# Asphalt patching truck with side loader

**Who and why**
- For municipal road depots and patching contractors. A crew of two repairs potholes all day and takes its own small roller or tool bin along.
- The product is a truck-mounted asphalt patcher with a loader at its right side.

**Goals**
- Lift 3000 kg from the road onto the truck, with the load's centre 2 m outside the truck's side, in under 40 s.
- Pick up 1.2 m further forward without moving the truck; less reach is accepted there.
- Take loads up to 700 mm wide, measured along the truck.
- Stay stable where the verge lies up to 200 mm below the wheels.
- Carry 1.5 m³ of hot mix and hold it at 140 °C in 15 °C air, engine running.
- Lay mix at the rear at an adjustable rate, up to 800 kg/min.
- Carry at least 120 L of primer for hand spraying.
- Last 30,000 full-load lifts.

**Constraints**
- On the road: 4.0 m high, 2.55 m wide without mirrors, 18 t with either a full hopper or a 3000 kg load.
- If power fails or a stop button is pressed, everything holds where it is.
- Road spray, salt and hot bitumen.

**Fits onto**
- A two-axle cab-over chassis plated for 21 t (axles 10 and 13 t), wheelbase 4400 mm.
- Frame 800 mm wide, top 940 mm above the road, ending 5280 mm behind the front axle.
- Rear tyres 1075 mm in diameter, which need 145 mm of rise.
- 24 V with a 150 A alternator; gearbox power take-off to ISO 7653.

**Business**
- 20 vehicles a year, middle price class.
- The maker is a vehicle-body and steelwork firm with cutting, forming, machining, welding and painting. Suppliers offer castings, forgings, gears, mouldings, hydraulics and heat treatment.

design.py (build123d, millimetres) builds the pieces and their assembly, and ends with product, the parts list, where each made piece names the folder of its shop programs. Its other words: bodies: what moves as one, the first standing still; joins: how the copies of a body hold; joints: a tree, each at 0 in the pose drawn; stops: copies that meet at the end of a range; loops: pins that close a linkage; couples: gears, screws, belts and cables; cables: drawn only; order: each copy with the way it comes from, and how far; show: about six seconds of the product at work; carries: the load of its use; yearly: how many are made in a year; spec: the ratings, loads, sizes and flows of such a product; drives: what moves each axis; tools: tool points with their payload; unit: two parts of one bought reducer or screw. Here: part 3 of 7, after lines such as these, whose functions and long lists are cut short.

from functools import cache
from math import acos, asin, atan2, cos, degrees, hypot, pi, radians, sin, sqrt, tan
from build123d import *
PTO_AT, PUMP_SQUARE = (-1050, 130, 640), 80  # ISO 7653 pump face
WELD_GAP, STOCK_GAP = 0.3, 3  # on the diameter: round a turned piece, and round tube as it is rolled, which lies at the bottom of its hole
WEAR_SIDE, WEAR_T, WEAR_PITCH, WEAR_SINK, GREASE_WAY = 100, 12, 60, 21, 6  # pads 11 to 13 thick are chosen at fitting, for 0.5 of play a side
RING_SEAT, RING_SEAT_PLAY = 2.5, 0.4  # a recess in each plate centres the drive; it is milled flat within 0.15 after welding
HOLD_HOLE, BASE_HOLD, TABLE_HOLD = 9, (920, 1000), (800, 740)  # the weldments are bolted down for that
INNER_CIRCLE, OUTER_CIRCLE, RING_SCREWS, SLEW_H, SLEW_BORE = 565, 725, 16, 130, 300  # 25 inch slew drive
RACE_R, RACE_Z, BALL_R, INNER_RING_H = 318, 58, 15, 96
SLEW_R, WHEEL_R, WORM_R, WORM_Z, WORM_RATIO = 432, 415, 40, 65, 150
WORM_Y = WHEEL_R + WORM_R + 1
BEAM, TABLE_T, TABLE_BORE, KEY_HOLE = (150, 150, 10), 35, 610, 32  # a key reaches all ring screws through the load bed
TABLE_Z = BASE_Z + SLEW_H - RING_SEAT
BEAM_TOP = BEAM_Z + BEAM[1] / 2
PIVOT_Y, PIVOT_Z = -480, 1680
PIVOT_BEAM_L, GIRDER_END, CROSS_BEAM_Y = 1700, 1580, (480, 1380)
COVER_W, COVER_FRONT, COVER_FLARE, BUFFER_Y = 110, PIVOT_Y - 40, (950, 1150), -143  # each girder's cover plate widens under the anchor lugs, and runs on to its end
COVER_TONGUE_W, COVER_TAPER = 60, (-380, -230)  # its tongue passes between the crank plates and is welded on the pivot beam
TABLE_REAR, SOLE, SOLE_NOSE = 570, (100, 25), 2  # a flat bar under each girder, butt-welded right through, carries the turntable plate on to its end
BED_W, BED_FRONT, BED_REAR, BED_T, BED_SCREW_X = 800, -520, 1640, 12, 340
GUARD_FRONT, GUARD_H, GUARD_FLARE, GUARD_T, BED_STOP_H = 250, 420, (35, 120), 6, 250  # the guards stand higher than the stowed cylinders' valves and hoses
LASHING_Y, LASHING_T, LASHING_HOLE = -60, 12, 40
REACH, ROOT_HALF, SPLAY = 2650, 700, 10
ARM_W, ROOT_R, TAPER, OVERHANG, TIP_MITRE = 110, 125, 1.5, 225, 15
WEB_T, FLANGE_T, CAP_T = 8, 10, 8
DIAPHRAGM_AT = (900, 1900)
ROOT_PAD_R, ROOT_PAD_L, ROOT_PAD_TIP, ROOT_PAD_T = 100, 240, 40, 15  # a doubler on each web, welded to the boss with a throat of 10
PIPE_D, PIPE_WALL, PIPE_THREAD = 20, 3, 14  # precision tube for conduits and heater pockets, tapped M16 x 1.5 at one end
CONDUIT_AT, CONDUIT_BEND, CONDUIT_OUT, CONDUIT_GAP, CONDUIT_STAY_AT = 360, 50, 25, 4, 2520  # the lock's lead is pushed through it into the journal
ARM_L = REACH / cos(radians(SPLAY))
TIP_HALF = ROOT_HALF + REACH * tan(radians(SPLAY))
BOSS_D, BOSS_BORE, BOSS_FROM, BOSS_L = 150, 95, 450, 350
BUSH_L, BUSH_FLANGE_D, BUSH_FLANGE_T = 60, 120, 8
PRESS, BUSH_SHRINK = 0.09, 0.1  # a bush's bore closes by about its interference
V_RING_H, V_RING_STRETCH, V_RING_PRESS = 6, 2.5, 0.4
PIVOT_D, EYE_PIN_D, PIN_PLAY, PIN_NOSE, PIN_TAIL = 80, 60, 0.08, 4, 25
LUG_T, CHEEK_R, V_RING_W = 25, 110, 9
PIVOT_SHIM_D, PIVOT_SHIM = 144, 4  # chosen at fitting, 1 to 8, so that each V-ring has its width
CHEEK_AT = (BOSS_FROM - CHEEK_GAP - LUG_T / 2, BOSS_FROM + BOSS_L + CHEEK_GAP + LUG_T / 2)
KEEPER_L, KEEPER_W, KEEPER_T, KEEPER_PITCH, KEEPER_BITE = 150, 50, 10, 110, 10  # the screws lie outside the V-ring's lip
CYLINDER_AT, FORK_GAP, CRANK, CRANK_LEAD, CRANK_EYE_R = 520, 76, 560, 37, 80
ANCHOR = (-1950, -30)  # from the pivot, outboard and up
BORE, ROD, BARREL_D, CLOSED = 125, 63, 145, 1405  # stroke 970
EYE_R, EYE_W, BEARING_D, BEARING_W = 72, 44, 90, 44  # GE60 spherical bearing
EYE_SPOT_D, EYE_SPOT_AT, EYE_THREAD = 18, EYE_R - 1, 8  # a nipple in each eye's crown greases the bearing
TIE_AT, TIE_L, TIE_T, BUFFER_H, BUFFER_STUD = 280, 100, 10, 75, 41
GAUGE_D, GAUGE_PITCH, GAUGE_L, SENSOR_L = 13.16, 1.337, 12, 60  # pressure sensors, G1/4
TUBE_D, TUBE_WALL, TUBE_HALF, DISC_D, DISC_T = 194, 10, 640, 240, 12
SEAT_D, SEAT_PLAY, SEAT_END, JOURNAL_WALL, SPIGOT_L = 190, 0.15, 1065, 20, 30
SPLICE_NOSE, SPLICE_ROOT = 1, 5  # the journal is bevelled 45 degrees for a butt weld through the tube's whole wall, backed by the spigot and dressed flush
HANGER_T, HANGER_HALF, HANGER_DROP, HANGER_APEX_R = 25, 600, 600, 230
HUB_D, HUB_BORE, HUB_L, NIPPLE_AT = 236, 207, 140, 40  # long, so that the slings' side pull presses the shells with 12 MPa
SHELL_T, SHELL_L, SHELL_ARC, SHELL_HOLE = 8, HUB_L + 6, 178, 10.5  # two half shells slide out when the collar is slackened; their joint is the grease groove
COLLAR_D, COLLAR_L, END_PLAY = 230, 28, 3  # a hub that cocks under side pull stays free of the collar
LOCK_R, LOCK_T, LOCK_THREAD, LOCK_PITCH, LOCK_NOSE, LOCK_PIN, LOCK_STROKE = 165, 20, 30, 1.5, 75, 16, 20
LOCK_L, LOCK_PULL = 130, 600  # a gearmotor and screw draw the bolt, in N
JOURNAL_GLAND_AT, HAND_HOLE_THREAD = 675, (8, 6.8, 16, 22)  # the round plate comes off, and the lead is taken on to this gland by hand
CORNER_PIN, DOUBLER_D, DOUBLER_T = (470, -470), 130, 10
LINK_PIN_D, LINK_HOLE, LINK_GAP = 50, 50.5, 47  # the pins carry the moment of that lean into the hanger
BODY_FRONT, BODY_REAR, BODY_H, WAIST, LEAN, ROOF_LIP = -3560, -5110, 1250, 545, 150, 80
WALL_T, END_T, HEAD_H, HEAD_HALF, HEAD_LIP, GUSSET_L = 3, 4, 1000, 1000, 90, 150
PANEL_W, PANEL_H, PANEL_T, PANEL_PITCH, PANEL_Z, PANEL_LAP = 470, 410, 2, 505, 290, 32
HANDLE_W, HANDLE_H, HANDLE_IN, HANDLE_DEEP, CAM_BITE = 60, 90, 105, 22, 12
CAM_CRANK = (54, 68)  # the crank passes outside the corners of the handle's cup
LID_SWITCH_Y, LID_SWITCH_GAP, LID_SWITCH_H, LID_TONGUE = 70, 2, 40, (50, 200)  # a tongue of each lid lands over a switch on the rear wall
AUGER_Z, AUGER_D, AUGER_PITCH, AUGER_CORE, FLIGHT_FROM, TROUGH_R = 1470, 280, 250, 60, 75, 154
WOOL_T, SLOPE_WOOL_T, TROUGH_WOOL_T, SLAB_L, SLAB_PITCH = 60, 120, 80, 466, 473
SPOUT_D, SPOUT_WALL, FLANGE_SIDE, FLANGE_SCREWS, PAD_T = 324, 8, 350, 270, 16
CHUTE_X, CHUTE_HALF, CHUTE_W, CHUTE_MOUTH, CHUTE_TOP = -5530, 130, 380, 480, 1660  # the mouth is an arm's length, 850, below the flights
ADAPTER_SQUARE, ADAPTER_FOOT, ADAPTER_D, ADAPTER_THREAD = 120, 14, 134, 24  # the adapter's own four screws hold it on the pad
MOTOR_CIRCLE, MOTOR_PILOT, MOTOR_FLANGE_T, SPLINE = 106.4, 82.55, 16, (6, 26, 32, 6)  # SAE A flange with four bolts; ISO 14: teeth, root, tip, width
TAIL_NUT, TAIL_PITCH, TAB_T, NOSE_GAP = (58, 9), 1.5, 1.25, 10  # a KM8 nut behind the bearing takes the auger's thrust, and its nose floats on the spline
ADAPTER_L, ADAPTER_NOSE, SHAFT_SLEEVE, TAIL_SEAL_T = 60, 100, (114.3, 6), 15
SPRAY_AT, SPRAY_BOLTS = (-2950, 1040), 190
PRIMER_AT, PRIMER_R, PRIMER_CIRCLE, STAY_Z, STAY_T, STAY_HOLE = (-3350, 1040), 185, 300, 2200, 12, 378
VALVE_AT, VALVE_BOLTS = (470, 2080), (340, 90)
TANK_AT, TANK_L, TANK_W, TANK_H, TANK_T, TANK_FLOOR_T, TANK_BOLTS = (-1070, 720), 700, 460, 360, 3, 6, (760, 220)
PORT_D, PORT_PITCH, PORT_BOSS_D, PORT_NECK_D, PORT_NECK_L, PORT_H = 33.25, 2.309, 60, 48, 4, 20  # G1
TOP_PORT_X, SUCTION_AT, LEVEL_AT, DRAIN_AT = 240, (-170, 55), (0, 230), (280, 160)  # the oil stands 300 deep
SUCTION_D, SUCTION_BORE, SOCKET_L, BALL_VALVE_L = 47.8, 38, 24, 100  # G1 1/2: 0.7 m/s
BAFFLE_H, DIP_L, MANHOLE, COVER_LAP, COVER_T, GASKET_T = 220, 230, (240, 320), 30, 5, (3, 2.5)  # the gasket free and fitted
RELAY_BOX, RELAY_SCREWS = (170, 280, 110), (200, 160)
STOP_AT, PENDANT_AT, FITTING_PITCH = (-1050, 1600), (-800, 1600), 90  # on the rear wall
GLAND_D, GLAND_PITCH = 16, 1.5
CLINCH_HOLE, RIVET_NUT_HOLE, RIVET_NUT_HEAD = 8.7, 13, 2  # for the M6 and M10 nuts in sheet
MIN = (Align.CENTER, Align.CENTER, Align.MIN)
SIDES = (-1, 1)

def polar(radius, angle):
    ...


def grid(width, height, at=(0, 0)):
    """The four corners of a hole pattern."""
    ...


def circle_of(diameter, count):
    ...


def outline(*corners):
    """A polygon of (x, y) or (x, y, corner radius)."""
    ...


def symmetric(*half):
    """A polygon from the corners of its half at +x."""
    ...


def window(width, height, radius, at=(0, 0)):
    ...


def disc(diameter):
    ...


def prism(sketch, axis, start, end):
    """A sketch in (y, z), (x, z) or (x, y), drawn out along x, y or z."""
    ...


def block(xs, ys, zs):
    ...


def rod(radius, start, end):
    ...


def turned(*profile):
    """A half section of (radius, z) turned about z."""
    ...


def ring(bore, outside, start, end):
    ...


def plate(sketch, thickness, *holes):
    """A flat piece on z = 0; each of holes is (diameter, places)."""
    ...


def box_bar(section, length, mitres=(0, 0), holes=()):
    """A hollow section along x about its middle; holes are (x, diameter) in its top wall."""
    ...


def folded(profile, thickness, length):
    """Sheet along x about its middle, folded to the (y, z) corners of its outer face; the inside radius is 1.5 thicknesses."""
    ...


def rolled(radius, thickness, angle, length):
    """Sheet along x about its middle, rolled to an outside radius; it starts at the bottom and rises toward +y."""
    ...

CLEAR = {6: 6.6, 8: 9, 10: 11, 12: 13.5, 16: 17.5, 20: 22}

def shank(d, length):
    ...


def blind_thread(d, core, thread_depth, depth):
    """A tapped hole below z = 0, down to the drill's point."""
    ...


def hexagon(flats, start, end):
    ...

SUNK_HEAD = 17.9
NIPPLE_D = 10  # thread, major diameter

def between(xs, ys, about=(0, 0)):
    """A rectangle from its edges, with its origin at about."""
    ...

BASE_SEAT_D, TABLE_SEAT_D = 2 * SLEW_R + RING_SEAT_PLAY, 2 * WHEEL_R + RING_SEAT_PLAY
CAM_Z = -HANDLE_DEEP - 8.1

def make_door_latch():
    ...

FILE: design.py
def make_latch_cam():  # cranked to reach behind the wall; its screw is left out
    wall, tip, (near, far) = -PANEL_T - WALL_T, PANEL_LAP - HANDLE_IN - CAM_BITE, CAM_CRANK
    with BuildPart() as cam:
        add(prism(outline((10, CAM_Z), (-near, CAM_Z), (-far, wall), (tip, wall), (tip, wall - 4), (-far - 2.5, wall - 4), (-near - 2.5, CAM_Z - 4), (10, CAM_Z - 4)), "y", -10, 10))
        chamfer(cam.edges().filter_by(Axis.X).group_by(Axis.Z)[-1], 1.5)  # lead-in
        add(make_door_latch(), mode=Mode.SUBTRACT)
    return cam.part


AUGER_L = BODY_FRONT - END_T - CHUTE_X + CHUTE_HALF + PAD_T
FLIGHTS = int((BODY_FRONT - END_T - CHUTE_X - CHUTE_HALF - FLIGHT_FROM) // AUGER_PITCH)  # they end at the chute


def spline(play=0):
    teeth, root, tip, width = SPLINE
    with BuildSketch() as section:
        with PolarLocations(tip / 4, teeth):
            Rectangle(tip, width + play)
        Circle((tip + play) / 2, mode=Mode.INTERSECT)
        Circle((root + play) / 2)
    return section.sketch


def make_auger():  # z runs rearward from the front wall
    nose, tail, r = NOSE_GAP + 8 - ADAPTER_L - 20 - END_T, TAIL_FACE + 16, AUGER_CORE / 2
    with BuildLine() as path:
        Helix(AUGER_PITCH, AUGER_PITCH, 60, center=(0, 0, FLIGHT_FROM))
    with BuildPart() as turn:
        sweep(Plane.XZ * between((25, AUGER_D / 2), (FLIGHT_FROM - 3, FLIGHT_FROM + 3)), path.line, is_frenet=True)
    with BuildPart() as auger:
        add(turned((0, nose), (0, tail), (19.99, tail), (19.99, AUGER_L - 2), (r, AUGER_L - 2), (r, nose + 3), (r - 1.5, nose)))
        add(prism(spline(0.1), "z", nose, nose + 76), mode=Mode.SUBTRACT)
        add(block((-3.2, 3.2), (17, 21), (TAIL_FACE - 3, tail)), mode=Mode.SUBTRACT)  # keyway for the tab washer
        with Locations(*[(0, 0, k * AUGER_PITCH) for k in range(FLIGHTS)]):
            add(turn.part)
    return auger.part


def make_tab_washer():  # MB8; of its outer tabs only the one that is bent into the nut is drawn
    r = TAIL_NUT[0] / 2
    with BuildPart() as washer:
        add(ring(UCF_BORE + 0.2, 50, 0, TAB_T))
        add(block((-3, 3), (17.5, 22), (0, TAB_T)))
        add(prism(outline((24, 0), (r - 1, 0), (r - 1, 6), (r - 1 - TAB_T, 6), (r - 1 - TAB_T, TAB_T), (24, TAB_T)), "x", -2.9, 2.9))
    return washer.part


def make_tail_nut():  # KM8, M40 x 1.5
    diameter, height = TAIL_NUT
    with BuildPart() as nut:
        add(turned((UCF_BORE / 2, 0), (25, 0), (diameter / 2, 2.3), (diameter / 2, height), (UCF_BORE / 2, height)))
        with PolarLocations(diameter / 2, 4):
            Box(5, 6, 2 * height, mode=Mode.SUBTRACT)
    return nut.part


MOTOR_SCREWS = circle_of(MOTOR_CIRCLE, 4)


def make_auger_motor():  # z = 0 is the flange's face
    pilot = MOTOR_PILOT / 2 - 0.025
    with BuildPart() as motor:
        extrude(window(106, 106, 15), MOTOR_FLANGE_T)
        add(turned((0, -8), (pilot, -8), (pilot, 0), (42, 0), (42, 90), (52, 90), (52, 150), (46, 190), (0, 190)))
        add(prism(symmetric((20, 0), (20, 50), (40, 55), (40, 70)), "z", 30, 85))  # ports
        add(turned((0, -8), (16.05, -8), (16.05, 30), (25, 30), (25, 80), (0, 80)), mode=Mode.SUBTRACT)
        for x, y in MOTOR_SCREWS:
            add(rod(CLEAR[12] / 2, (x, y, 0), (x, y, MOTOR_FLANGE_T)), mode=Mode.SUBTRACT)
            add(rod(10, (x, y, 90), (x, y, 190)), mode=Mode.SUBTRACT)  # flute for the screw and its key
    return motor.part


def make_auger_motor_shaft():
    with BuildPart() as shaft:
        add(turned((0, -8), (15, -8), (16, -7), (16, 30.2), (24.8, 30.2), (24.8, 79.8), (0, 79.8)))
        add(prism(spline(), "z", -82, -8))
    return shaft.part


NOSE_END = -20 - 2 * END_T - WOOL_T  # flush with the hopper's inside


def make_shaft_packing():
    return ring(AUGER_CORE, AUGER_CORE + 20, NOSE_END + 8, NOSE_END + 48)


def make_drive_adapter():  # z = 0 is the pad's face: packing, an open lantern that sheds heat and what leaks, then the bearing
    with BuildPart() as adapter:
        add(plate(window(150, 150, 15), ADAPTER_FOOT, (CLEAR[12], grid(ADAPTER_SQUARE, ADAPTER_SQUARE))))
        Cylinder(ADAPTER_D / 2, ADAPTER_L, align=MIN)
        add(shank(ADAPTER_NOSE, -NOSE_END))
        Hole(AUGER_CORE / 2 + 0.1)
        add(make_shaft_packing(), mode=Mode.SUBTRACT)
        add(block((-42, 42), (-80, 42), (6, 22)), mode=Mode.SUBTRACT)
        add(rod(MOTOR_PILOT / 2 + 0.025, (0, 0, ADAPTER_L - 9), (0, 0, ADAPTER_L)), mode=Mode.SUBTRACT)
        with Locations(*[(*at, ADAPTER_L) for at in MOTOR_SCREWS]):
            Hole(6, depth=ADAPTER_THREAD)
    return adapter.part


def make_tail_packing():
    return ring(UCF_BORE, UCF_BORE + 20, 0, 10)


def make_tail_seal():
    with BuildPart() as seal:
        add(plate(window(UCF_A, UCF_A, 14), TAIL_SEAL_T, (UCF_BORE + 2, [(0, 0)]), (UCF_HOLE, grid(UCF_E, UCF_E))))
        add(make_tail_packing(), mode=Mode.SUBTRACT)
    return seal.part


# flanged bearing unit UCF208 at the auger's tail
UCF_A = 130  # side of the flange
UCF_W = 100  # hub diameter at the flange
UCF_E = 102  # bolt spacing
UCF_HOLE = 16  # bolt hole
UCF_G = 16  # flange thickness
UCF_HUB = 36  # height of the housing
UCF_I = 21  # height of the bearing's middle
UCF_BORE = 40  # shaft diameter
UCF_SEAT = 80  # ball seat of the insert
UCF_B = 49.2  # inner ring's length
UCF_SHORT = 19  # inner ring from the middle to its short end
UCF_BO = 21  # insert's outer ring width
UCF_RIM = 51.8  # inner ring's outside
UCF_GRUB = 8  # two grub screws, 120 degrees apart
UCF_KEY = 4  # hexagon key for them
UCF_END = 8  # grub screws from the long end
TAIL_FACE = AUGER_L + PAD_T + TAIL_SEAL_T + UCF_I - UCF_SHORT + UCF_B  # that end, along the auger


def make_ucf_housing():
    with BuildPart() as housing:
        with BuildSketch():
            RectangleRounded(UCF_A, UCF_A, (UCF_A - UCF_E) / 2)
        extrude(amount=UCF_G)
        fillet(housing.edges().group_by(Axis.Z)[-1], 1.5)
        with Locations((0, 0, UCF_G)):
            Cone(UCF_W / 2 - 0.5, 0.46 * UCF_W, UCF_HUB - UCF_G, align=(Align.CENTER, Align.CENTER, Align.MIN))
        with Locations(Pos(0, 0, (UCF_G + UCF_HUB) / 2 + 1) * Rot(0, 0, -90) * Rot(0, 90, 0)):  # the grease nipple
            Cylinder(3.5, UCF_W / 2 + 4, align=(Align.CENTER, Align.CENTER, Align.MIN))
            Cylinder(2.2, UCF_W / 2 + 8, align=(Align.CENTER, Align.CENTER, Align.MIN))
        with Locations((0, 0, UCF_I)):
            Sphere(UCF_SEAT / 2 + 0.05, mode=Mode.SUBTRACT)  # the insert swivels in this seat
        with Locations((0, 0, UCF_I / 2)):
            Box(UCF_SEAT + 0.1, UCF_BO + 0.6, UCF_I, mode=Mode.SUBTRACT)  # the insert goes in here, turned on edge
        Cylinder(0.42 * UCF_A, 0.7 * UCF_G, mode=Mode.SUBTRACT)  # the back is hollow
        with GridLocations(UCF_E, UCF_E, 2, 2):
            Cylinder(UCF_HOLE / 2, 3 * UCF_G, mode=Mode.SUBTRACT)
    return housing.part


def make_ucf_outer_ring():
    with BuildPart() as ring:
        Sphere(UCF_SEAT / 2)
        Cylinder(UCF_SEAT, UCF_BO, mode=Mode.INTERSECT)
        Cylinder(UCF_RIM / 2 + 0.05, UCF_BO, mode=Mode.SUBTRACT)
        with Locations((0, 0, -UCF_BO / 2), (0, 0, UCF_BO / 2)):
            Cylinder(0.2 * UCF_RIM + 0.3 * UCF_SEAT, 2.4, mode=Mode.SUBTRACT)  # the seals lie a little deep
    return Pos(0, 0, UCF_I) * ring.part


def make_ucf_inner_ring():
    with BuildPart() as ring:
        Cylinder(UCF_RIM / 2, UCF_B, align=(Align.CENTER, Align.CENTER, Align.MIN))
        chamfer(ring.edges().filter_by(GeomType.CIRCLE), 0.6)
        Cylinder(UCF_BORE / 2, 3 * UCF_B, mode=Mode.SUBTRACT)
        for turn in (-100, 20):
            side = Pos(0, 0, UCF_B - UCF_END) * Rot(0, 0, turn) * Pos(UCF_RIM / 2, 0, 0) * Rot(0, 90, 0)
            with Locations(side):
                Cylinder(UCF_GRUB / 2, 1.6, mode=Mode.SUBTRACT)  # a grub screw, just under the surface
            with BuildSketch(Plane(side)):
                RegularPolygon(UCF_KEY / sqrt(3), 6)
            extrude(amount=-3, mode=Mode.SUBTRACT)
    return Pos(0, 0, UCF_I - UCF_SHORT) * ring.part


COCK_Z, LANCE_AT, LANCE_L = 70, (95, 45), 900


def make_primer_tank():
    with BuildPart() as tank:
        add(plate(disc(2 * PRIMER_R), 8, (CLEAR[10], circle_of(PRIMER_CIRCLE, 4))))
        Cylinder(110, 240, align=MIN)
        add(turned((0, 190), (PRIMER_R, 215, 70), (PRIMER_R, 1750, 70), (45, 1780), (45, 1820), (0, 1820)))
        add(turned((0, 196), (PRIMER_R - 4, 220, 66), (PRIMER_R - 4, 1745, 66), (35, 1776), (35, 1820), (0, 1820)), mode=Mode.SUBTRACT)
        add(turned((0, 1815), (55, 1815), (55, 1840), (0, 1840)))
        add(rod(14, (100, 0, COCK_Z), (PRIMER_R - 5, 0, COCK_Z)))  # cock
    return tank.part


def make_primer_tank_stay():
    wall, r = BODY_FRONT - PRIMER_AT[0], STAY_HOLE / 2 + 30
    return plate(outline((wall, -r), (r, -r, 200), (r, r, 200), (wall, r, 110)), STAY_T, (STAY_HOLE, [(0, 0)]))


def make_primer_pump():  # on a foot that also carries the lance's clip
    with BuildPart() as pump:
        add(plate(window(SPRAY_BOLTS + 30, 230, 12), 8, (CLEAR[10], [(s * SPRAY_BOLTS / 2, 0) for s in SIDES])))
        add(prism(window(90, 60, 12), "z", 8, 100))
        add(rod(42, (0, -190, 55), (0, -30, 55)))  # motor
        add(rod(14, (-70, 0, COCK_Z), (70, 0, COCK_Z)))  # ports
        add(prism(window(30, 54, 6, (LANCE_AT[0], 33)), "x", -60, 60))
        add(rod(8, (-60, *LANCE_AT), (60, *LANCE_AT)), mode=Mode.SUBTRACT)
    return pump.part


def make_spray_lance():  # z runs from the hose to the nozzle
    with BuildPart() as lance:
        add(turned((0, 0), (16, 0), (16, 150, 6), (8, 150), (8, LANCE_L - 15), (4, LANCE_L), (0, LANCE_L)))
        add(prism(outline((12, 135), (36, 120), (42, 25), (36, 25), (30, 116), (12, 127)), "x", -6, 6))  # trigger
    return lance.part

# ================================================================ oil tank, pump, valves and electrics
TANK_PROFILE = [(TANK_W / 2, 0), (TANK_W / 2, TANK_H), (-TANK_W / 2, TANK_H), (-TANK_W / 2, 0)]


COVER_SIZE = [side + 2 * COVER_LAP for side in MANHOLE]
COVER_SCREWS = [(i * (MANHOLE[0] + COVER_LAP) / 2, j * (MANHOLE[1] + COVER_LAP) / 2) for i in (-1, 0, 1) for j in (-1, 0, 1) if i or j]


def make_oil_tank_floor():
    return plate(window(TANK_BOLTS[0] + 50, TANK_W + 24, 15), TANK_FLOOR_T, (CLEAR[10], grid(*TANK_BOLTS)), (PORT_NECK_D + WELD_GAP, [DRAIN_AT]))


def make_oil_tank_shell():
    with BuildPart() as shell:
        add(folded(TANK_PROFILE, TANK_T, TANK_L))
        with Locations(*[(s * TOP_PORT_X, 0, TANK_H) for s in SIDES]):
            Hole((PORT_NECK_D + WELD_GAP) / 2, depth=10)
        with Locations(*[(*at, TANK_H) for at in COVER_SCREWS]):
            Hole(CLINCH_HOLE / 2, depth=10)
        add(prism(window(*MANHOLE, 30), "z", TANK_H - 10, TANK_H), mode=Mode.SUBTRACT)
    return shell.part


def make_oil_tank_cover():
    return plate(window(*COVER_SIZE, 15), COVER_T, (CLEAR[6], COVER_SCREWS))


def make_cover_gasket():
    return plate(window(*COVER_SIZE, 15) - window(*MANHOLE, 30), GASKET_T[0], (CLEAR[6], COVER_SCREWS))


def make_oil_tank_baffle():  # its cut corners let both halves drain
    half = (TANK_W - STOCK_GAP) / 2 - TANK_T
    return plate(symmetric((half - 25, 0), (half, 25), (half, BAFFLE_H)), TANK_T)


def oil_tank_end(hole, at):
    half = TANK_W / 2 + 4
    return plate(outline((-half, 0), (half, 0), (half, TANK_H + 4, 10), (-half, TANK_H + 4, 10)), TANK_T, (hole, [at]))


def make_oil_tank_suction_end():
    return oil_tank_end(SUCTION_BORE + 4, SUCTION_AT)


def make_oil_tank_switch_end():
    return oil_tank_end(PORT_NECK_D + WELD_GAP, LEVEL_AT)


def make_suction_socket():
    return ring(SUCTION_D, 56, 0, SOCKET_L)


def make_port_boss():  # G1
    return turned((PORT_D / 2, -PORT_NECK_L), (PORT_NECK_D / 2, -PORT_NECK_L), (PORT_NECK_D / 2, 0), (PORT_BOSS_D / 2, 0), (PORT_BOSS_D / 2, PORT_H - 1), (PORT_BOSS_D / 2 - 1, PORT_H), (PORT_D / 2, PORT_H))


def port_fitting(*head, bore=24):
    """A G1 stub with its hexagon, and a head turned on it."""
    with BuildPart() as part:
        add(shank(PORT_D, 16))
        add(hexagon(41, 0, 14))
        add(turned((0, 14), *head))
        if bore:
            add(rod(bore / 2, (0, 0, -16), (0, 0, head[-1][1] - 10)), mode=Mode.SUBTRACT)
    return part.part


def make_return_filter():  # its dip pipe ends 150 under the oil
    with BuildPart() as housing:
        add(port_fitting((45, 14), (45, 60), (55, 60), (55, 230, 20), (14, 230), (14, 255), (0, 255)))
        add(ring(24, 28, -DIP_L, -16))
    return housing.part


def make_breather():
    return port_fitting((18, 14), (18, 30), (40, 30), (40, 75, 12), (0, 75))


def make_shut_off_valve():
    with BuildPart() as valve:
        add(shank(SUCTION_D, 16))
        add(hexagon(55, 0, 14))
        add(turned((0, 14), (36, 14), (36, 72, 8), (25, 72), (25, BALL_VALVE_L), (0, BALL_VALVE_L)))
        add(block((-8, 8), (30, 52), (36, 52)))
        add(block((-8, 8), (52, 56), (36, 150)))
        Hole(SUCTION_BORE / 2)
    return valve.part


def make_drain_plug():  # DIN 910 G1
    with BuildPart() as plug:
        add(shank(PORT_D, 16))
        Cylinder(19.5, 5, align=MIN)
        add(hexagon(27, 5, 16))
    return plug.part


def make_level_switch():
    return port_fitting((16, 14), (16, 50, 4), (0, 50), bore=0)


def make_pump():  # z = 0 is the gearbox's face
    with BuildPart() as pump:
        add(plate(window(106, 106, 12), 14, (CLEAR[12], grid(PUMP_SQUARE, PUMP_SQUARE))))
        add(turned((0, 0), (42, 0), (42, 120), (46, 130), (46, 290, 15), (0, 290)))
    return pump.part


VALVE_SECTIONS = (-120, -60, 0, 60, 120)  # slew, auger, leg, lift, and the inlet with relief and dump valve


def make_valve_bank():  # z = 0 is its foot, y is up
    with BuildPart() as bank:
        add(plate(window(380, 120, 10), 14, (CLEAR[12], grid(*VALVE_BOLTS))))
        for x in VALVE_SECTIONS:
            add(block((x - 28, x + 28), (-60, 60), (0, 130)))
            add(rod(22, (x, -140, 65), (x, -60, 65)))  # solenoid
            add(block((x - 15, x + 15), (-125, -95), (65, 115)))  # its plug
            for z in (35, 95):
                add(rod(15, (x, 60, z), (x, 100, z)))  # ports: G1/2, on the inlet section G3/4
        add(block((-152, 152), (-40, 40), (0, 110)))
    return bank.part


GLANDS = [(22 * k, -RELAY_BOX[1] / 2 - 22, z) for z in (38, 60, 82, 16) for k in range(-3, 4)][:25]


def make_relay_box():
    width, height, depth = RELAY_BOX
    with BuildPart() as box:
        add(plate(window(RELAY_SCREWS[0] + 24, RELAY_SCREWS[1] + 24, 8), 4, (CLEAR[6], grid(*RELAY_SCREWS))))
        extrude(window(width, height, 10), depth - 15)
        add(prism(window(width - 8, height - 8, 6), "z", 4, depth), mode=Mode.SUBTRACT)
        add(block((-80, 80), (-75, -35), (4, 45)))  # terminal rail
        for k in range(5):  # relays and the fuse holder
            add(block((-78 + 32 * k, -50 + 32 * k), (10, 40), (4, 60)))
            add(block((-78 + 32 * k, -50 + 32 * k), (55, 85), (4, 60)))
        for x, y, z in GLANDS:
            add(rod(9, (x, y, z), (x, y + 24, z)))
    return box.part


def make_relay_box_lid():
    width, height, depth = RELAY_BOX
    with BuildPart() as lid:
        add(prism(window(width, height, 10), "z", depth - 15, depth))
        add(prism(window(width - 8, height - 8, 6), "z", depth - 15, depth - 3), mode=Mode.SUBTRACT)
    return lid.part


def fitting_foot():
    return plate(window(FITTING_PITCH + 20, 40, 6), 4, (CLEAR[6], [(s * FITTING_PITCH / 2, 0) for s in SIDES]))


def make_stop_box():
    with BuildPart() as box:
        add(fitting_foot())
        extrude(window(68, 68, 6), 53)
        add(rod(11, (0, -55, 25), (0, -30, 25)))
    return box.part


def make_lid_switch():  # its face looks along y
    with BuildPart() as switch:
        add(fitting_foot())
        extrude(window(40, LID_SWITCH_H + 20, 3, (0, LID_SWITCH_H / 2 - 10)), 40)
        add(rod(7, (0, -35, 25), (0, -15, 25)))
    return switch.part


def make_stop_button():
    return turned((0, 0), (14, 0), (14, 20), (20, 20), (20, 39, 10), (0, 39))


def make_pendant():  # in its holster
    with BuildPart() as pendant:
        add(fitting_foot())
        extrude(window(68, 260, 20, (0, 30)), 60)
        with Locations((0, 0, 60)):
            with GridLocations(32, 31, 2, 6):
                Cylinder(11, 8)
        add(rod(11, (0, -125, 25), (0, -95, 25)))
    return pendant.part


def make_work_lamp():
    with BuildPart() as lamp:
        add(fitting_foot())
        add(block((-15, 15), (-76, 0), (0, 12)))
        with Locations(Pos(0, -66, 50) * Rot(0, 0, 12) * Rot(0, 90, 0)):
            Cylinder(42, 120)
    return lamp.part


# ================================================================ slew drive (bought) and turntable
def raceway():
    with BuildPart() as way:
        with Locations((0, 0, RACE_Z)):
            Torus(RACE_R, BALL_R + 0.3)
    return way.part


def make_slew_housing():
    with BuildPart() as housing:
        add(turned((245, 0), (SLEW_R, 0), (SLEW_R, 112), (420, 112), (420, 14), (RACE_R - 3, 14), (RACE_R - 3, INNER_RING_H), (245, INNER_RING_H)))
        add(rod(56, (-280, WORM_Y, WORM_Z), (280, WORM_Y, WORM_Z)))
        add(block((-250, 250), (400, WORM_Y + 30), (7, 30)))
        add(turned((RACE_R - 3, 14), (420, 14), (420, 112), (434, 112), (434, SLEW_H), (RACE_R - 3, SLEW_H)), mode=Mode.SUBTRACT)
        add(rod(WORM_R + 2, (-200, WORM_Y, WORM_Z), (200, WORM_Y, WORM_Z)), mode=Mode.SUBTRACT)
        add(rod(25.05, (-280, WORM_Y, WORM_Z), (280, WORM_Y, WORM_Z)), mode=Mode.SUBTRACT)
        add(raceway(), mode=Mode.SUBTRACT)
        for x, y in circle_of(INNER_CIRCLE, RING_SCREWS):
            add(rod(CLEAR[20] / 2, (x, y, 0), (x, y, INNER_RING_H)), mode=Mode.SUBTRACT)
    return housing.part


RING_THREAD = 45


def make_slew_ring():
    with BuildPart() as wheel:
        add(ring(2 * RACE_R + 6, 2 * WHEEL_R, 18, SLEW_H))
        add(raceway(), mode=Mode.SUBTRACT)
        with Locations(*[(*p, SLEW_H) for p in circle_of(OUTER_CIRCLE, RING_SCREWS)]):
            Hole(10, depth=RING_THREAD)
    return wheel.part


def make_slew_balls():
    with BuildPart() as balls:
        add(ring(2 * RACE_R - 3, 2 * RACE_R + 3, RACE_Z - 20, RACE_Z + 20))  # cage
        with Locations((0, 0, RACE_Z)):
            with PolarLocations(RACE_R, 24):
                Sphere(BALL_R + 0.25, rotation=(0, 90, 0))
    return balls.part


def make_slew_seal():
    return ring(2 * WHEEL_R + 0.2, 2 * SLEW_R, 112, 118)


def make_slew_worm():
    return turned((0, -279), (25, -279), (25, -199.8), (WORM_R, -199.8), (WORM_R, 199.8), (25, 199.8), (25, 279), (0, 279))


def make_slew_motor():
    with BuildPart() as motor:
        add(turned((0, 0), (56, 0), (56, 16), (46, 16), (46, 100), (52, 100), (52, 150), (44, 175), (0, 175)))
        add(block((-40, 40), (0, 66), (30, 90)))
    return motor.part


def make_slew_encoder():
    return turned((0, 0), (45, 0), (45, 8), (30, 8), (30, 55, 5), (0, 55))


def turntable_blank():
    shape = symmetric((860, -630, 40), (860, -130, 40), (610, 120, 100), (610, TABLE_REAR, 40))
    return plate(shape, TABLE_T, (TABLE_BORE, [(0, 0)]), (CLEAR[20], circle_of(OUTER_CIRCLE, RING_SCREWS)), (HOLD_HOLE, grid(*TABLE_HOLD)))


def make_turntable_plate():
    with BuildPart() as table:
        add(turntable_blank())
        Cylinder(TABLE_SEAT_D / 2, RING_SEAT, align=MIN, mode=Mode.SUBTRACT)
    return table.part


BED_TAPS = [(s * BED_SCREW_X, 10) for s in SIDES]
GIRDER_SIDE, GIRDER_START = CYLINDER_AT - BEAM[0] / 2, PIVOT_Y + BEAM[0] / 2
CROSS_BEAM_L = 2 * GIRDER_SIDE
BED_SCREWS = [(x, y) for x, _ in BED_TAPS for y in (PIVOT_Y, *CROSS_BEAM_Y)]


def make_pivot_beam():
    return box_bar(BEAM, PIVOT_BEAM_L, holes=BED_TAPS)


def make_cross_beam():
    return box_bar(BEAM, CROSS_BEAM_L, holes=BED_TAPS)


BUFFER_HOLE = BUFFER_Y - (GIRDER_END + GIRDER_START) / 2


def make_girder():
    return box_bar(BEAM, GIRDER_END - GIRDER_START, holes=[(BUFFER_HOLE, CLEAR[16])])


def make_girder_cover_plate():
    tongue = (COVER_TONGUE_W / 2, COVER_FRONT, 25), (COVER_TONGUE_W / 2, COVER_TAPER[0], 200), (COVER_W / 2, COVER_TAPER[1], 200)
    shape = symmetric(*tongue, (COVER_W / 2, COVER_FLARE[0], 200), (BEAM[0] / 2, COVER_FLARE[1], 200), (BEAM[0] / 2, GIRDER_END, 10))
    return plate(shape, LUG_T, (16, [(0, BUFFER_Y)]))


def make_girder_sole():
    width, thickness = SOLE
    with BuildPart() as sole:
        add(block((TABLE_REAR, GIRDER_END), (-width / 2, width / 2), (-thickness / 2, thickness / 2)))
        chamfer(sole.edges().filter_by(Axis.Y).group_by(Axis.X)[0].sort_by(Axis.Z)[0], thickness - SOLE_NOSE)  # weld bevel
    return sole.part


def make_load_bed():
    keys = circle_of(INNER_CIRCLE, RING_SCREWS) + circle_of(OUTER_CIRCLE, RING_SCREWS)
    return plate(window(BED_W, BED_REAR - BED_FRONT, 12, (0, (BED_REAR + BED_FRONT) / 2)), BED_T, (CLEAR[10], BED_SCREWS), (KEY_HOLE, keys))


GUARD_L, GUARD_PROFILE = BED_REAR - GUARD_FRONT - 10, [(0, 0), (0, GUARD_H - GUARD_FLARE[1]), (-GUARD_FLARE[0], GUARD_H)]


def make_bed_guard():
    with BuildPart() as guard:
        add(folded(GUARD_PROFILE, GUARD_T, GUARD_L))
        with Locations(*[Pos(k * GUARD_L / 3, 0, BED_STOP_H - 50) * Rot(90, 0, 0) for k in (-1, 0, 1)]):
            Hole(LASHING_HOLE / 2)
    return guard.part


def make_bed_stop():
    return plate(between((-BED_W / 2, BED_W / 2), (0, BED_STOP_H)), LASHING_T, (LASHING_HOLE, [(s * (BED_W / 2 - 80), BED_STOP_H - 50) for s in SIDES]))


def keeper_drop(pin):
    """From a pin's axis to its keeper's screws."""
    return pin / 2 - KEEPER_BITE + 0.3 + KEEPER_W / 2


def keeper_holes(pin, at=(0, 0), angle=0):
    """The keeper lies below the pin, turned about it by angle."""
    return [tuple((Pos(*at) * Rot(0, 0, angle) * Pos(s * KEEPER_PITCH / 2, -keeper_drop(pin))).position)[:2] for s in SIDES]


def make_keeper_plate():
    return plate(window(KEEPER_L, KEEPER_W, 8), KEEPER_T, (CLEAR[12], [(s * KEEPER_PITCH / 2, 0) for s in SIDES]))


def make_pivot_cheek():
    """x is outboard from the pivot; the notch straddles the front beam."""
    foot, top, half = TABLE_Z + TABLE_T - PIVOT_Z, BEAM_TOP - PIVOT_Z, (BEAM[0] + STOCK_GAP) / 2
    shape = outline((140, foot), (140, -110, 100), (CHEEK_R - 4, CHEEK_R, 100), (-60, CHEEK_R, 100), (-330, -190, 40), (-330, foot), (-half, foot), (-half, top, 12), (half, top, 12), (half, foot))
    return plate(shape, LUG_T, (PIVOT_D, [(0, 0)]), (12, keeper_holes(PIVOT_D)))


def make_anchor_lug():
    foot = BEAM_TOP + LUG_T - PIVOT_Z - ANCHOR[1]
    shape = outline((260, foot), (260, foot + 12), (85, foot + 28, 25), (85, 82, 75), (-82, 82, 75), (-95, foot))
    return plate(shape, LUG_T, (EYE_PIN_D, [(0, 0)]), (12, keeper_holes(EYE_PIN_D)))


def make_lashing_eye():
    return plate(outline((-60, -100, 10), (60, -100, 10), (45, 75, 40), (-45, 75, 40)), LASHING_T, (LASHING_HOLE, [(0, 35)]))


def make_buffer():
    with BuildPart() as buffer:
        add(shank(16, BUFFER_STUD))
        add(turned((0, 0), (50, 0), (50, 8), (40, BUFFER_H, 35), (0, BUFFER_H)))
    return buffer.part


# ================================================================ arms: x runs from the root to the tip, y is up
ARM_END = ARM_L + OVERHANG
WEB_Z = (ARM_W - WEB_T) / 2
WEB_SHIFT = WEB_Z * tan(radians(SPLAY))
FLANGE_W = ARM_W - 2 * WEB_T
TANGENT = polar(ROOT_R, 90 + TAPER)


def half_depth(x):
    return ROOT_R / cos(radians(TAPER)) + x * tan(radians(TAPER))


def tip_corner(up):
    """Where the top (1) or bottom (-1) edge meets the mitred tip."""
    slant = up * tan(radians(TIP_MITRE))
    y = half_depth(ARM_END) / (1 - slant * tan(radians(TAPER)))
    return ARM_END + slant * y, up * y


def flange_length(up):
    return int(hypot(tip_corner(up)[0] - TANGENT[0], abs(tip_corner(up)[1]) - TANGENT[1]) - 3)


def splayed_hole(diameter, thickness):
    """For a round that crosses a plate at the splay."""
    with BuildSketch() as hole:
        SlotOverall(diameter / cos(radians(SPLAY)) + thickness * tan(radians(SPLAY)), diameter)
    return hole.sketch


def teardrop(big, length, small):
    """Two radii, length apart along x, and their tangents."""
    lean = 90 - degrees(asin((big - small) / length))
    root, eye = polar(big, lean), Vector(length, 0) + Vector(polar(small, lean))
    with BuildSketch() as shape:
        with BuildLine():
            for s in SIDES:
                Line((root[0], s * root[1]), (eye.X, s * eye.Y))
            ThreePointArc(root, (-big, 0), (root[0], -root[1]))
            ThreePointArc(eye, (length + small, 0), (eye.X, -eye.Y))
        make_face()
    return shape.sketch


def arm_web(shift, *holes):
    with BuildSketch() as web:
        with BuildLine():
            Polyline(TANGENT, tip_corner(1), tip_corner(-1), (TANGENT[0], -TANGENT[1]))
            ThreePointArc(TANGENT, (-ROOT_R, 0), (TANGENT[0], -TANGENT[1]))
        make_face()
        for x, y, diameter in ((0, 0, BOSS_D + WELD_GAP), (ARM_L, STOCK_GAP / 2, TUBE_D + STOCK_GAP)):  # boss and journal
            add(Pos(x + shift, y) * splayed_hole(diameter, WEB_T), mode=Mode.SUBTRACT)
    return plate(web.sketch, WEB_T, *holes)


def make_root_doubler():
    return plate(teardrop(ROOT_PAD_R, ROOT_PAD_L, ROOT_PAD_TIP) - splayed_hole(BOSS_D + WELD_GAP, ROOT_PAD_T), ROOT_PAD_T)


CONDUIT_L, CONDUIT_STUB = round(ARM_L - TUBE_D / 2 / cos(radians(SPLAY))) - CONDUIT_GAP - CONDUIT_AT, ARM_W / 2 + CONDUIT_OUT


def make_arm_conduit():  # it runs along x, and its stub rises along z through the inner web
    with BuildPart() as conduit:
        with BuildLine(Plane.XZ) as path:
            FilletPolyline((CONDUIT_L, 0), (0, 0), (0, CONDUIT_STUB), radius=CONDUIT_BEND)
        with BuildSketch(Plane.YZ.offset(CONDUIT_L)):
            Circle(PIPE_D / 2)
            Circle(PIPE_D / 2 - PIPE_WALL, mode=Mode.SUBTRACT)
        sweep(path=path.line)
        with Locations((0, 0, CONDUIT_STUB)):
            Hole(GLAND_D / 2, depth=PIPE_THREAD)
    return conduit.part


def make_conduit_stay():
    return plate(window(FLANGE_W, 50, 3), CAP_T, (PIPE_D + WELD_GAP, [(0, 0)]))


def make_arm_inner_web():
    return arm_web(-WEB_SHIFT, (PIPE_D + WELD_GAP, [(CONDUIT_AT, 0)]))


def make_arm_outer_web():
    return arm_web(WEB_SHIFT)


def make_arm_top_flange():
    return plate(between((0, flange_length(1)), (-FLANGE_W / 2, FLANGE_W / 2)), FLANGE_T)


def make_arm_bottom_flange():
    return plate(between((0, flange_length(-1)), (-FLANGE_W / 2, FLANGE_W / 2)), FLANGE_T, (12, [(40, 0)]))  # drain


def make_arm_root_cap():
    return rolled(ROOT_R, CAP_T, 180 - 2 * TAPER, FLANGE_W)


def make_arm_end_cap():
    (x1, y1), (x0, y0) = tip_corner(1), tip_corner(-1)
    return plate(window(round(hypot(x1 - x0, y1 - y0)), ARM_W, 10), CAP_T)


def diaphragm(at):
    with BuildSketch() as shape:
        Rectangle(FLANGE_W, round(2 * (half_depth(at) - FLANGE_T) - 0.3, 1))
        chamfer(shape.vertices(), 12)
    return plate(shape.sketch, CAP_T, (PIPE_D + 1, [(0, 0)]))


def make_root_diaphragm():
    return diaphragm(DIAPHRAGM_AT[0])


def make_tip_diaphragm():
    return diaphragm(DIAPHRAGM_AT[1])


def sleeve_profile(bore, outside, length, lead=1):
    """A ring from z = 0 with all four edges broken."""
    r, R = bore / 2, outside / 2
    return [(r + lead, 0), (R - lead, 0), (R, lead), (R, length - lead), (R - lead, length), (r + lead, length), (r, length - lead), (r, lead)]


BOSS_NIPPLE_Z, BOSS_LEAD = CYLINDER_AT - BOSS_FROM + 5, 1.5


def make_root_boss():
    with BuildPart() as boss:
        add(turned(*sleeve_profile(BOSS_BORE, BOSS_D, BOSS_L, BOSS_LEAD)))
        add(rod(5, (-BOSS_D, 0, BOSS_NIPPLE_Z), (0, 0, BOSS_NIPPLE_Z)), mode=Mode.SUBTRACT)
    return boss.part


BUSH_R = (PIVOT_D + BUSH_SHRINK) / 2
BUSH_PROFILE = [(BUSH_R + 1, -BUSH_FLANGE_T), (BUSH_FLANGE_D / 2, -BUSH_FLANGE_T), (BUSH_FLANGE_D / 2, 0), ((BOSS_BORE + PRESS) / 2, 0), ((BOSS_BORE + PRESS) / 2, BUSH_L - 2),
                ((BOSS_BORE + PRESS) / 2 - 1, BUSH_L), (BUSH_R + 1, BUSH_L), (BUSH_R, BUSH_L - 1), (BUSH_R, 1 - BUSH_FLANGE_T)]


def make_pivot_bush():
    return turned(*BUSH_PROFILE)


def make_v_ring():  # V-120 A, stretched on the bush's flange
    r, lip = (BUSH_FLANGE_D - V_RING_STRETCH) / 2, -V_RING_W - V_RING_PRESS
    return turned((r, 0), (r + V_RING_H + 1, 0), (r + V_RING_H + 1, -4.5), (r + 3.5, -5), (r + V_RING_H + 2, lip + 1), (r + V_RING_H + 1, lip), (r, -6))


def make_pivot_shim():
    return plate(disc(PIVOT_SHIM_D), PIVOT_SHIM, (PIVOT_D + 0.5, [(0, 0)]))


CRANK_TAPER = degrees(asin((ROOT_R - CRANK_EYE_R) / CRANK))


def make_crank_plate():
    return plate(teardrop(ROOT_R, CRANK, CRANK_EYE_R), LUG_T, (BOSS_D + WELD_GAP, [(0, 0)]), (EYE_PIN_D, [(CRANK, 0)]), (12, keeper_holes(EYE_PIN_D, (CRANK, 0), -90)))


def make_crank_tie():
    return plate(window(TIE_L, FORK_GAP + 2 * LUG_T - 16, 8), TIE_T)


PIVOT_GRIP, FORK_GRIP = CHEEK_AT[1] - CHEEK_AT[0] + LUG_T, FORK_GAP + 2 * LUG_T
SLOT_FROM, SLOT_W = -0.3, KEEPER_T + 0.6


def pin_profile(diameter, grip):
    r, nose = (diameter - PIN_PLAY) / 2, -grip - PIN_NOSE
    return [(r - 1.5, nose), (r, nose + 3), (r, PIN_TAIL - 2), (r - 2, PIN_TAIL)]


def keyed_pin(diameter, grip):
    """z = 0 is the outer face of the keeper's lug; the keeper's slot looks toward -y."""
    with BuildPart() as pin:
        add(turned((0, -grip - PIN_NOSE), *pin_profile(diameter, grip), (0, PIN_TAIL)))
        slot = window(2 * KEEPER_BITE, SLOT_W, 0.5, (-diameter / 2, SLOT_FROM + SLOT_W / 2))
        add(prism(slot, "x", -diameter, diameter), mode=Mode.SUBTRACT)
    return pin.part


def make_pivot_pin():
    return keyed_pin(PIVOT_D, PIVOT_GRIP)


def make_cylinder_pin():
    return keyed_pin(EYE_PIN_D, FORK_GRIP)


SPACER_SIZE = (EYE_PIN_D + 0.5, 74, (FORK_GAP - BEARING_W) / 2 - 0.5)


def make_eye_spacer():
    return turned(*sleeve_profile(*SPACER_SIZE, lead=0.5))


# ================================================================ lift cylinder (bought): z runs from the base pin to the rod, x is the pin's axis
BORE_FROM, GLAND_L, PISTON_L, NUT_L, ROD_NECK = 140, 80, 65, 35, 100
BARREL_END = CLOSED - ROD_NECK
PISTON_AT = BORE_FROM + 5 + NUT_L - CLOSED  # from the rod's pin
VALVE_SEAT, VALVE_H, VALVE_THREAD, VALVE_SPAN, HEAD_PORT = BARREL_D / 2 + 18, 55, 20, (BORE_FROM - 10, BORE_FROM + 205), BARREL_END - GLAND_L - 8
VALVE_SCREWS = grid(60, 170, (0, BORE_FROM + 90))
HOLDING_PORTS = [(0, VALVE_SEAT + VALVE_H + 25, BORE_FROM + 36 * k) for k in range(1, 5)]  # G1/2, each line looped through
GAUGE_PORTS = [(s * 28, VALVE_SEAT + 36, VALVE_SPAN[1]) for s in SIDES]  # on the cylinder's side of the cartridges
STROKE_PLUG, STROKE_SENSOR_L = (55, 55, BORE_FROM - 12), 1040


def cylinder_eye(way):
    with BuildPart() as eye:
        add(rod(EYE_R, (-EYE_W / 2, 0, 0), (EYE_W / 2, 0, 0)))
        add(block((-EYE_W / 2, EYE_W / 2), (-42, 42), sorted((0, way * 108))))
        add(rod(BEARING_D / 2, (-EYE_W, 0, 0), (EYE_W, 0, 0)), mode=Mode.SUBTRACT)
        for diameter, floor in ((EYE_SPOT_D, EYE_SPOT_AT), (NIPPLE_D, EYE_SPOT_AT - EYE_THREAD), (GREASE_WAY, 0)):
            add(rod(diameter / 2, (0, 0, -way * floor), (0, 0, -way * (EYE_R + 1))), mode=Mode.SUBTRACT)
    return eye.part


def make_barrel():
    with BuildPart() as barrel:
        add(turned((0, 105), (BARREL_D / 2 - 12, 105), (BARREL_D / 2, 117), (BARREL_D / 2, BARREL_END - 12), (BORE / 2, BARREL_END - 12), (BORE / 2, BORE_FROM), (0, BORE_FROM)))
        add(cylinder_eye(1))
        add(block((-45, 45), (BORE / 2 + 0.5, VALVE_SEAT), VALVE_SPAN))  # port pads
        add(block((-25, 25), (BORE / 2 + 2, VALVE_SEAT), (HEAD_PORT - 25, HEAD_PORT + 25)))
        add(rod(8, (45, 45, STROKE_PLUG[2]), STROKE_PLUG))
        add(make_stroke_sensor(), mode=Mode.SUBTRACT)
        for z in (BORE_FROM + 25, HEAD_PORT):
            add(rod(6, (0, 0, z), (0, BARREL_D, z)), mode=Mode.SUBTRACT)
        for x, z in VALVE_SCREWS:
            add(rod(6, (x, VALVE_SEAT, z), (x, VALVE_SEAT - VALVE_THREAD, z)), mode=Mode.SUBTRACT)
    return barrel.part


def make_holding_valve():
    top = VALVE_SEAT + VALVE_H
    with BuildPart() as valve:
        add(block((-45, 45), (VALVE_SEAT, top), VALVE_SPAN))
        add(rod(15, (-75, VALVE_SEAT + 28, BORE_FROM + 135), (75, VALVE_SEAT + 28, BORE_FROM + 135)))  # the two cartridges
        add(rod(9, (0, VALVE_SEAT + 20, VALVE_SPAN[1]), (0, VALVE_SEAT + 20, HEAD_PORT)))  # steel pipe to the head end
        add(block((-18, 18), (VALVE_SEAT, VALVE_SEAT + 36), (HEAD_PORT - 18, HEAD_PORT + 18)))
        for x, y, z in HOLDING_PORTS:
            add(rod(14, (x, top, z), (x, y, z)))
        for x, z in VALVE_SCREWS:
            add(rod(CLEAR[12] / 2, (x, VALVE_SEAT, z), (x, top, z)), mode=Mode.SUBTRACT)
        for x, y, z in GAUGE_PORTS:
            add(rod(GAUGE_D / 2, (x, y, z), (x, y, z - GAUGE_L - 3)), mode=Mode.SUBTRACT)
    return valve.part


def make_stroke_sensor():
    return turned((0, BORE_FROM - 21), (24, BORE_FROM - 21), (24, BORE_FROM), (5, BORE_FROM), (5, BORE_FROM + STROKE_SENSOR_L), (0, BORE_FROM + STROKE_SENSOR_L))


def make_gland():
    end, r = BARREL_END, ROD / 2 + 0.1
    return turned((r, end - GLAND_L), (BORE / 2, end - GLAND_L), (BORE / 2, end - 12), (BARREL_D / 2, end - 12), (BARREL_D / 2, end - 3), (BARREL_D / 2 - 3, end), (r + 4, end), (r + 4, end - 8),
                  (r, end - 8), (r, end - 20), (r + 7.5, end - 20), (r + 7.5, end - 32), (r, end - 32))


def make_rod_seal():
    end, r = BARREL_END, ROD / 2
    return turned((r, end - 32), (r + 2, end - 32), (r + 3.8, end - 26), (r + 5.6, end - 32), (r + 7.6, end - 32), (r + 7.6, end - 20), (r, end - 20))


def make_wiper_ring():
    return ring(ROD, ROD + 8.2, BARREL_END - 8, BARREL_END)


def make_piston_rod():
    with BuildPart() as bar:
        add(turned((0, PISTON_AT - NUT_L), (24, PISTON_AT - NUT_L), (24, PISTON_AT + PISTON_L), (ROD / 2, PISTON_AT + PISTON_L), (ROD / 2, -78), (0, -78)))
        add(cylinder_eye(-1) & block((-50, 50), (-100, 100), (-ROD_NECK + 4, 100)))
        add(rod(6.5, (0, 0, PISTON_AT - NUT_L), (0, 0, PISTON_AT + STROKE_SENSOR_L)), mode=Mode.SUBTRACT)
    return bar.part


PISTON_GROOVES = ((6, 18, 2.5), (26, 39, 7.5), (47, 59, 2.5))  # from, to, depth: guide ring, seal, guide ring


def make_piston():
    with BuildPart() as piston:
        add(ring(48, BORE - 1, PISTON_AT, PISTON_AT + PISTON_L))
        for start, end, depth in PISTON_GROOVES:
            add(ring(BORE - 2 * depth, BORE, PISTON_AT + start, PISTON_AT + end), mode=Mode.SUBTRACT)
    return piston.part


def make_piston_nut():
    with BuildPart() as nut:
        add(hexagon(75, PISTON_AT - NUT_L, PISTON_AT))
        add(rod(24, (0, 0, PISTON_AT - NUT_L), (0, 0, PISTON_AT)), mode=Mode.SUBTRACT)
    return nut.part


def piston_ring(groove):
    start, end, depth = PISTON_GROOVES[groove]
    return ring(BORE - 2 * depth, BORE - 0.1, 0, end - start)


def make_bearing_ball():
    with BuildPart() as ball:
        Sphere(40)
        Box(100, 100, BEARING_W, mode=Mode.INTERSECT)
        Cylinder(EYE_PIN_D / 2, BEARING_W, mode=Mode.SUBTRACT)
    return ball.part


def make_bearing_race():
    with BuildPart() as race:
        Cylinder(BEARING_D / 2, 36)
        Sphere(40.1, mode=Mode.SUBTRACT)
    return race.part


# ================================================================ cross tube, hangers and rigging
JOURNAL_END = TIP_HALF + ARM_W / 2 / cos(radians(SPLAY))
SPIGOT_D = TUBE_D - 2 * TUBE_WALL - 2  # the tube's bore is as rolled
JOURNAL_WAY_D, JOURNAL_WAY_AT = 25, round(TIP_HALF - (TUBE_D - JOURNAL_WALL) / 2 * tan(radians(SPLAY)))  # in line with the conduit
HAND_HOLE_SCREWS = circle_of(TUBE_D - JOURNAL_WALL, 4)
JOURNAL_FACE = Pos(0, 0, JOURNAL_END) * Rot(0, -SPLAY, 0)
JOURNAL_TAPS = [JOURNAL_FACE * Pos(*at) for at in HAND_HOLE_SCREWS]


def make_cross_tube():
    with BuildPart() as tube:
        add(ring(TUBE_D - 2 * TUBE_WALL, TUBE_D, -TUBE_HALF, TUBE_HALF))
        add(rod(3, (0, 0, 0), (0, -TUBE_D, 0)), mode=Mode.SUBTRACT)  # vent
    return tube.part


SEAT_R, SPLICE_R = (SEAT_D - SEAT_PLAY) / 2, TUBE_D / 2 - TUBE_WALL + SPLICE_NOSE
JOURNAL_PROFILE = [(SPIGOT_D / 2 - 1, TUBE_HALF - SPIGOT_L), (SPIGOT_D / 2, TUBE_HALF - SPIGOT_L + 1), (SPIGOT_D / 2, TUBE_HALF), (SPLICE_R, TUBE_HALF), (SPLICE_R, TUBE_HALF + SPLICE_ROOT),
                   (SEAT_R, TUBE_HALF + SPLICE_ROOT + SEAT_R - SPLICE_R), (SEAT_R, SEAT_END), (TUBE_D / 2, SEAT_END + 4)]


def make_journal():
    bore, slant = TUBE_D / 2 - JOURNAL_WALL, TUBE_D * tan(radians(SPLAY))
    with BuildPart() as journal:
        add(turned((bore, TUBE_HALF - SPIGOT_L), *JOURNAL_PROFILE, (TUBE_D / 2, JOURNAL_END + slant), (bore, JOURNAL_END + slant)))
        split(bisect_by=Plane(JOURNAL_FACE), keep=Keep.BOTTOM)
        for z, diameter in ((JOURNAL_GLAND_AT, GLAND_D), (JOURNAL_WAY_AT, JOURNAL_WAY_D)):  # for the lock's lead
            add(rod(diameter / 2, (0, 0, z), (-TUBE_D, 0, z)), mode=Mode.SUBTRACT)
        for tap in JOURNAL_TAPS:
            add(tap * blind_thread(*HAND_HOLE_THREAD), mode=Mode.SUBTRACT)
    return journal.part

def make_round_plate():  # bedded in sealant; its flush screws are painted over
    with BuildPart() as cover:
        extrude(disc(DISC_D), DISC_T)
        with Locations(*[(*at, DISC_T) for at in HAND_HOLE_SCREWS]):
            CounterSinkHole(CLEAR[8] / 2, SUNK_HEAD / 2, counter_sink_angle=90)
    return cover.part


CORNERS = [(s * CORNER_PIN[0], CORNER_PIN[1]) for s in (1, -1)]


def make_hanger_plate():
    shoulder = Vector(HANGER_HALF, 170 - HANGER_DROP)
    touch = polar(HANGER_APEX_R, degrees(atan2(shoulder.Y, shoulder.X)) + 90 - degrees(asin(HANGER_APEX_R / shoulder.length)))
    with BuildSketch() as shape:
        with BuildLine():
            Polyline(touch, shoulder, (HANGER_HALF, -HANGER_DROP), (-HANGER_HALF, -HANGER_DROP), (-shoulder.X, shoulder.Y), (-touch[0], touch[1]))
            ThreePointArc(touch, (0, HANGER_APEX_R), (-touch[0], touch[1]))
        make_face()
        fillet(shape.vertices().filter_by(lambda v: v.Y < 0), 45)
    return plate(shape.sketch, HANGER_T, (HUB_D + WELD_GAP, [(0, 0)]), (LINK_HOLE, CORNERS), (LOCK_PIN + 2, [(0, -LOCK_R)]))


HUB_NIPPLE_ANGLE, SHELL_ANGLES = 180, (90, 270)


def make_hanger_hub():
    z = HUB_L / 2 + NIPPLE_AT
    with BuildPart() as hub:
        add(turned(*sleeve_profile(HUB_BORE, HUB_D, HUB_L)))
        for angle in (HUB_NIPPLE_ANGLE, *SHELL_ANGLES):
            add(rod(5, (0, 0, z), (*polar(HUB_D, angle), z)), mode=Mode.SUBTRACT)
    return hub.part


SHELL_KEY = (NIPPLE_AT, *polar(HUB_BORE / 2, SHELL_ARC / 2 - 90))  # a screw's tip keys it to the hub


def make_hanger_shell():
    with BuildPart() as shell:
        add(rolled(HUB_BORE / 2, SHELL_T, SHELL_ARC, SHELL_L))
        add(rod(SHELL_HOLE / 2, (NIPPLE_AT, 0, 0), (NIPPLE_AT, 2 * SHELL_KEY[1], 2 * SHELL_KEY[2])), mode=Mode.SUBTRACT)
    return shell.part


def make_thrust_collar():  # takes the slings' inward pull, and its ear carries the lock
    with BuildSketch() as shape:
        Circle(COLLAR_D / 2)
        with Locations((0, -LOCK_R / 2)):
            SlotCenterToCenter(LOCK_R, 2 * LOCK_THREAD + 10, rotation=90)
        fillet(shape.vertices().filter_by(lambda v: -COLLAR_D / 2 < v.Y < -1), 25)
    return plate(shape.sketch, LOCK_T, (SEAT_D - SEAT_PLAY + WELD_GAP, [(0, 0)]), (LOCK_THREAD, [(0, -LOCK_R)]))


def make_lock_body():  # z = 0 is the thrust collar's face
    with BuildPart() as body:
        add(shank(LOCK_THREAD, LOCK_NOSE))
        add(hexagon(46, 0, 10))
        Cylinder(22, LOCK_L, align=MIN)
        add(turned((0, -LOCK_NOSE), (LOCK_PIN / 2 + 0.05, -LOCK_NOSE), (LOCK_PIN / 2 + 0.05, 10), (12, 10), (12, 40 + LOCK_STROKE), (0, 40 + LOCK_STROKE)), mode=Mode.SUBTRACT)
    return body.part
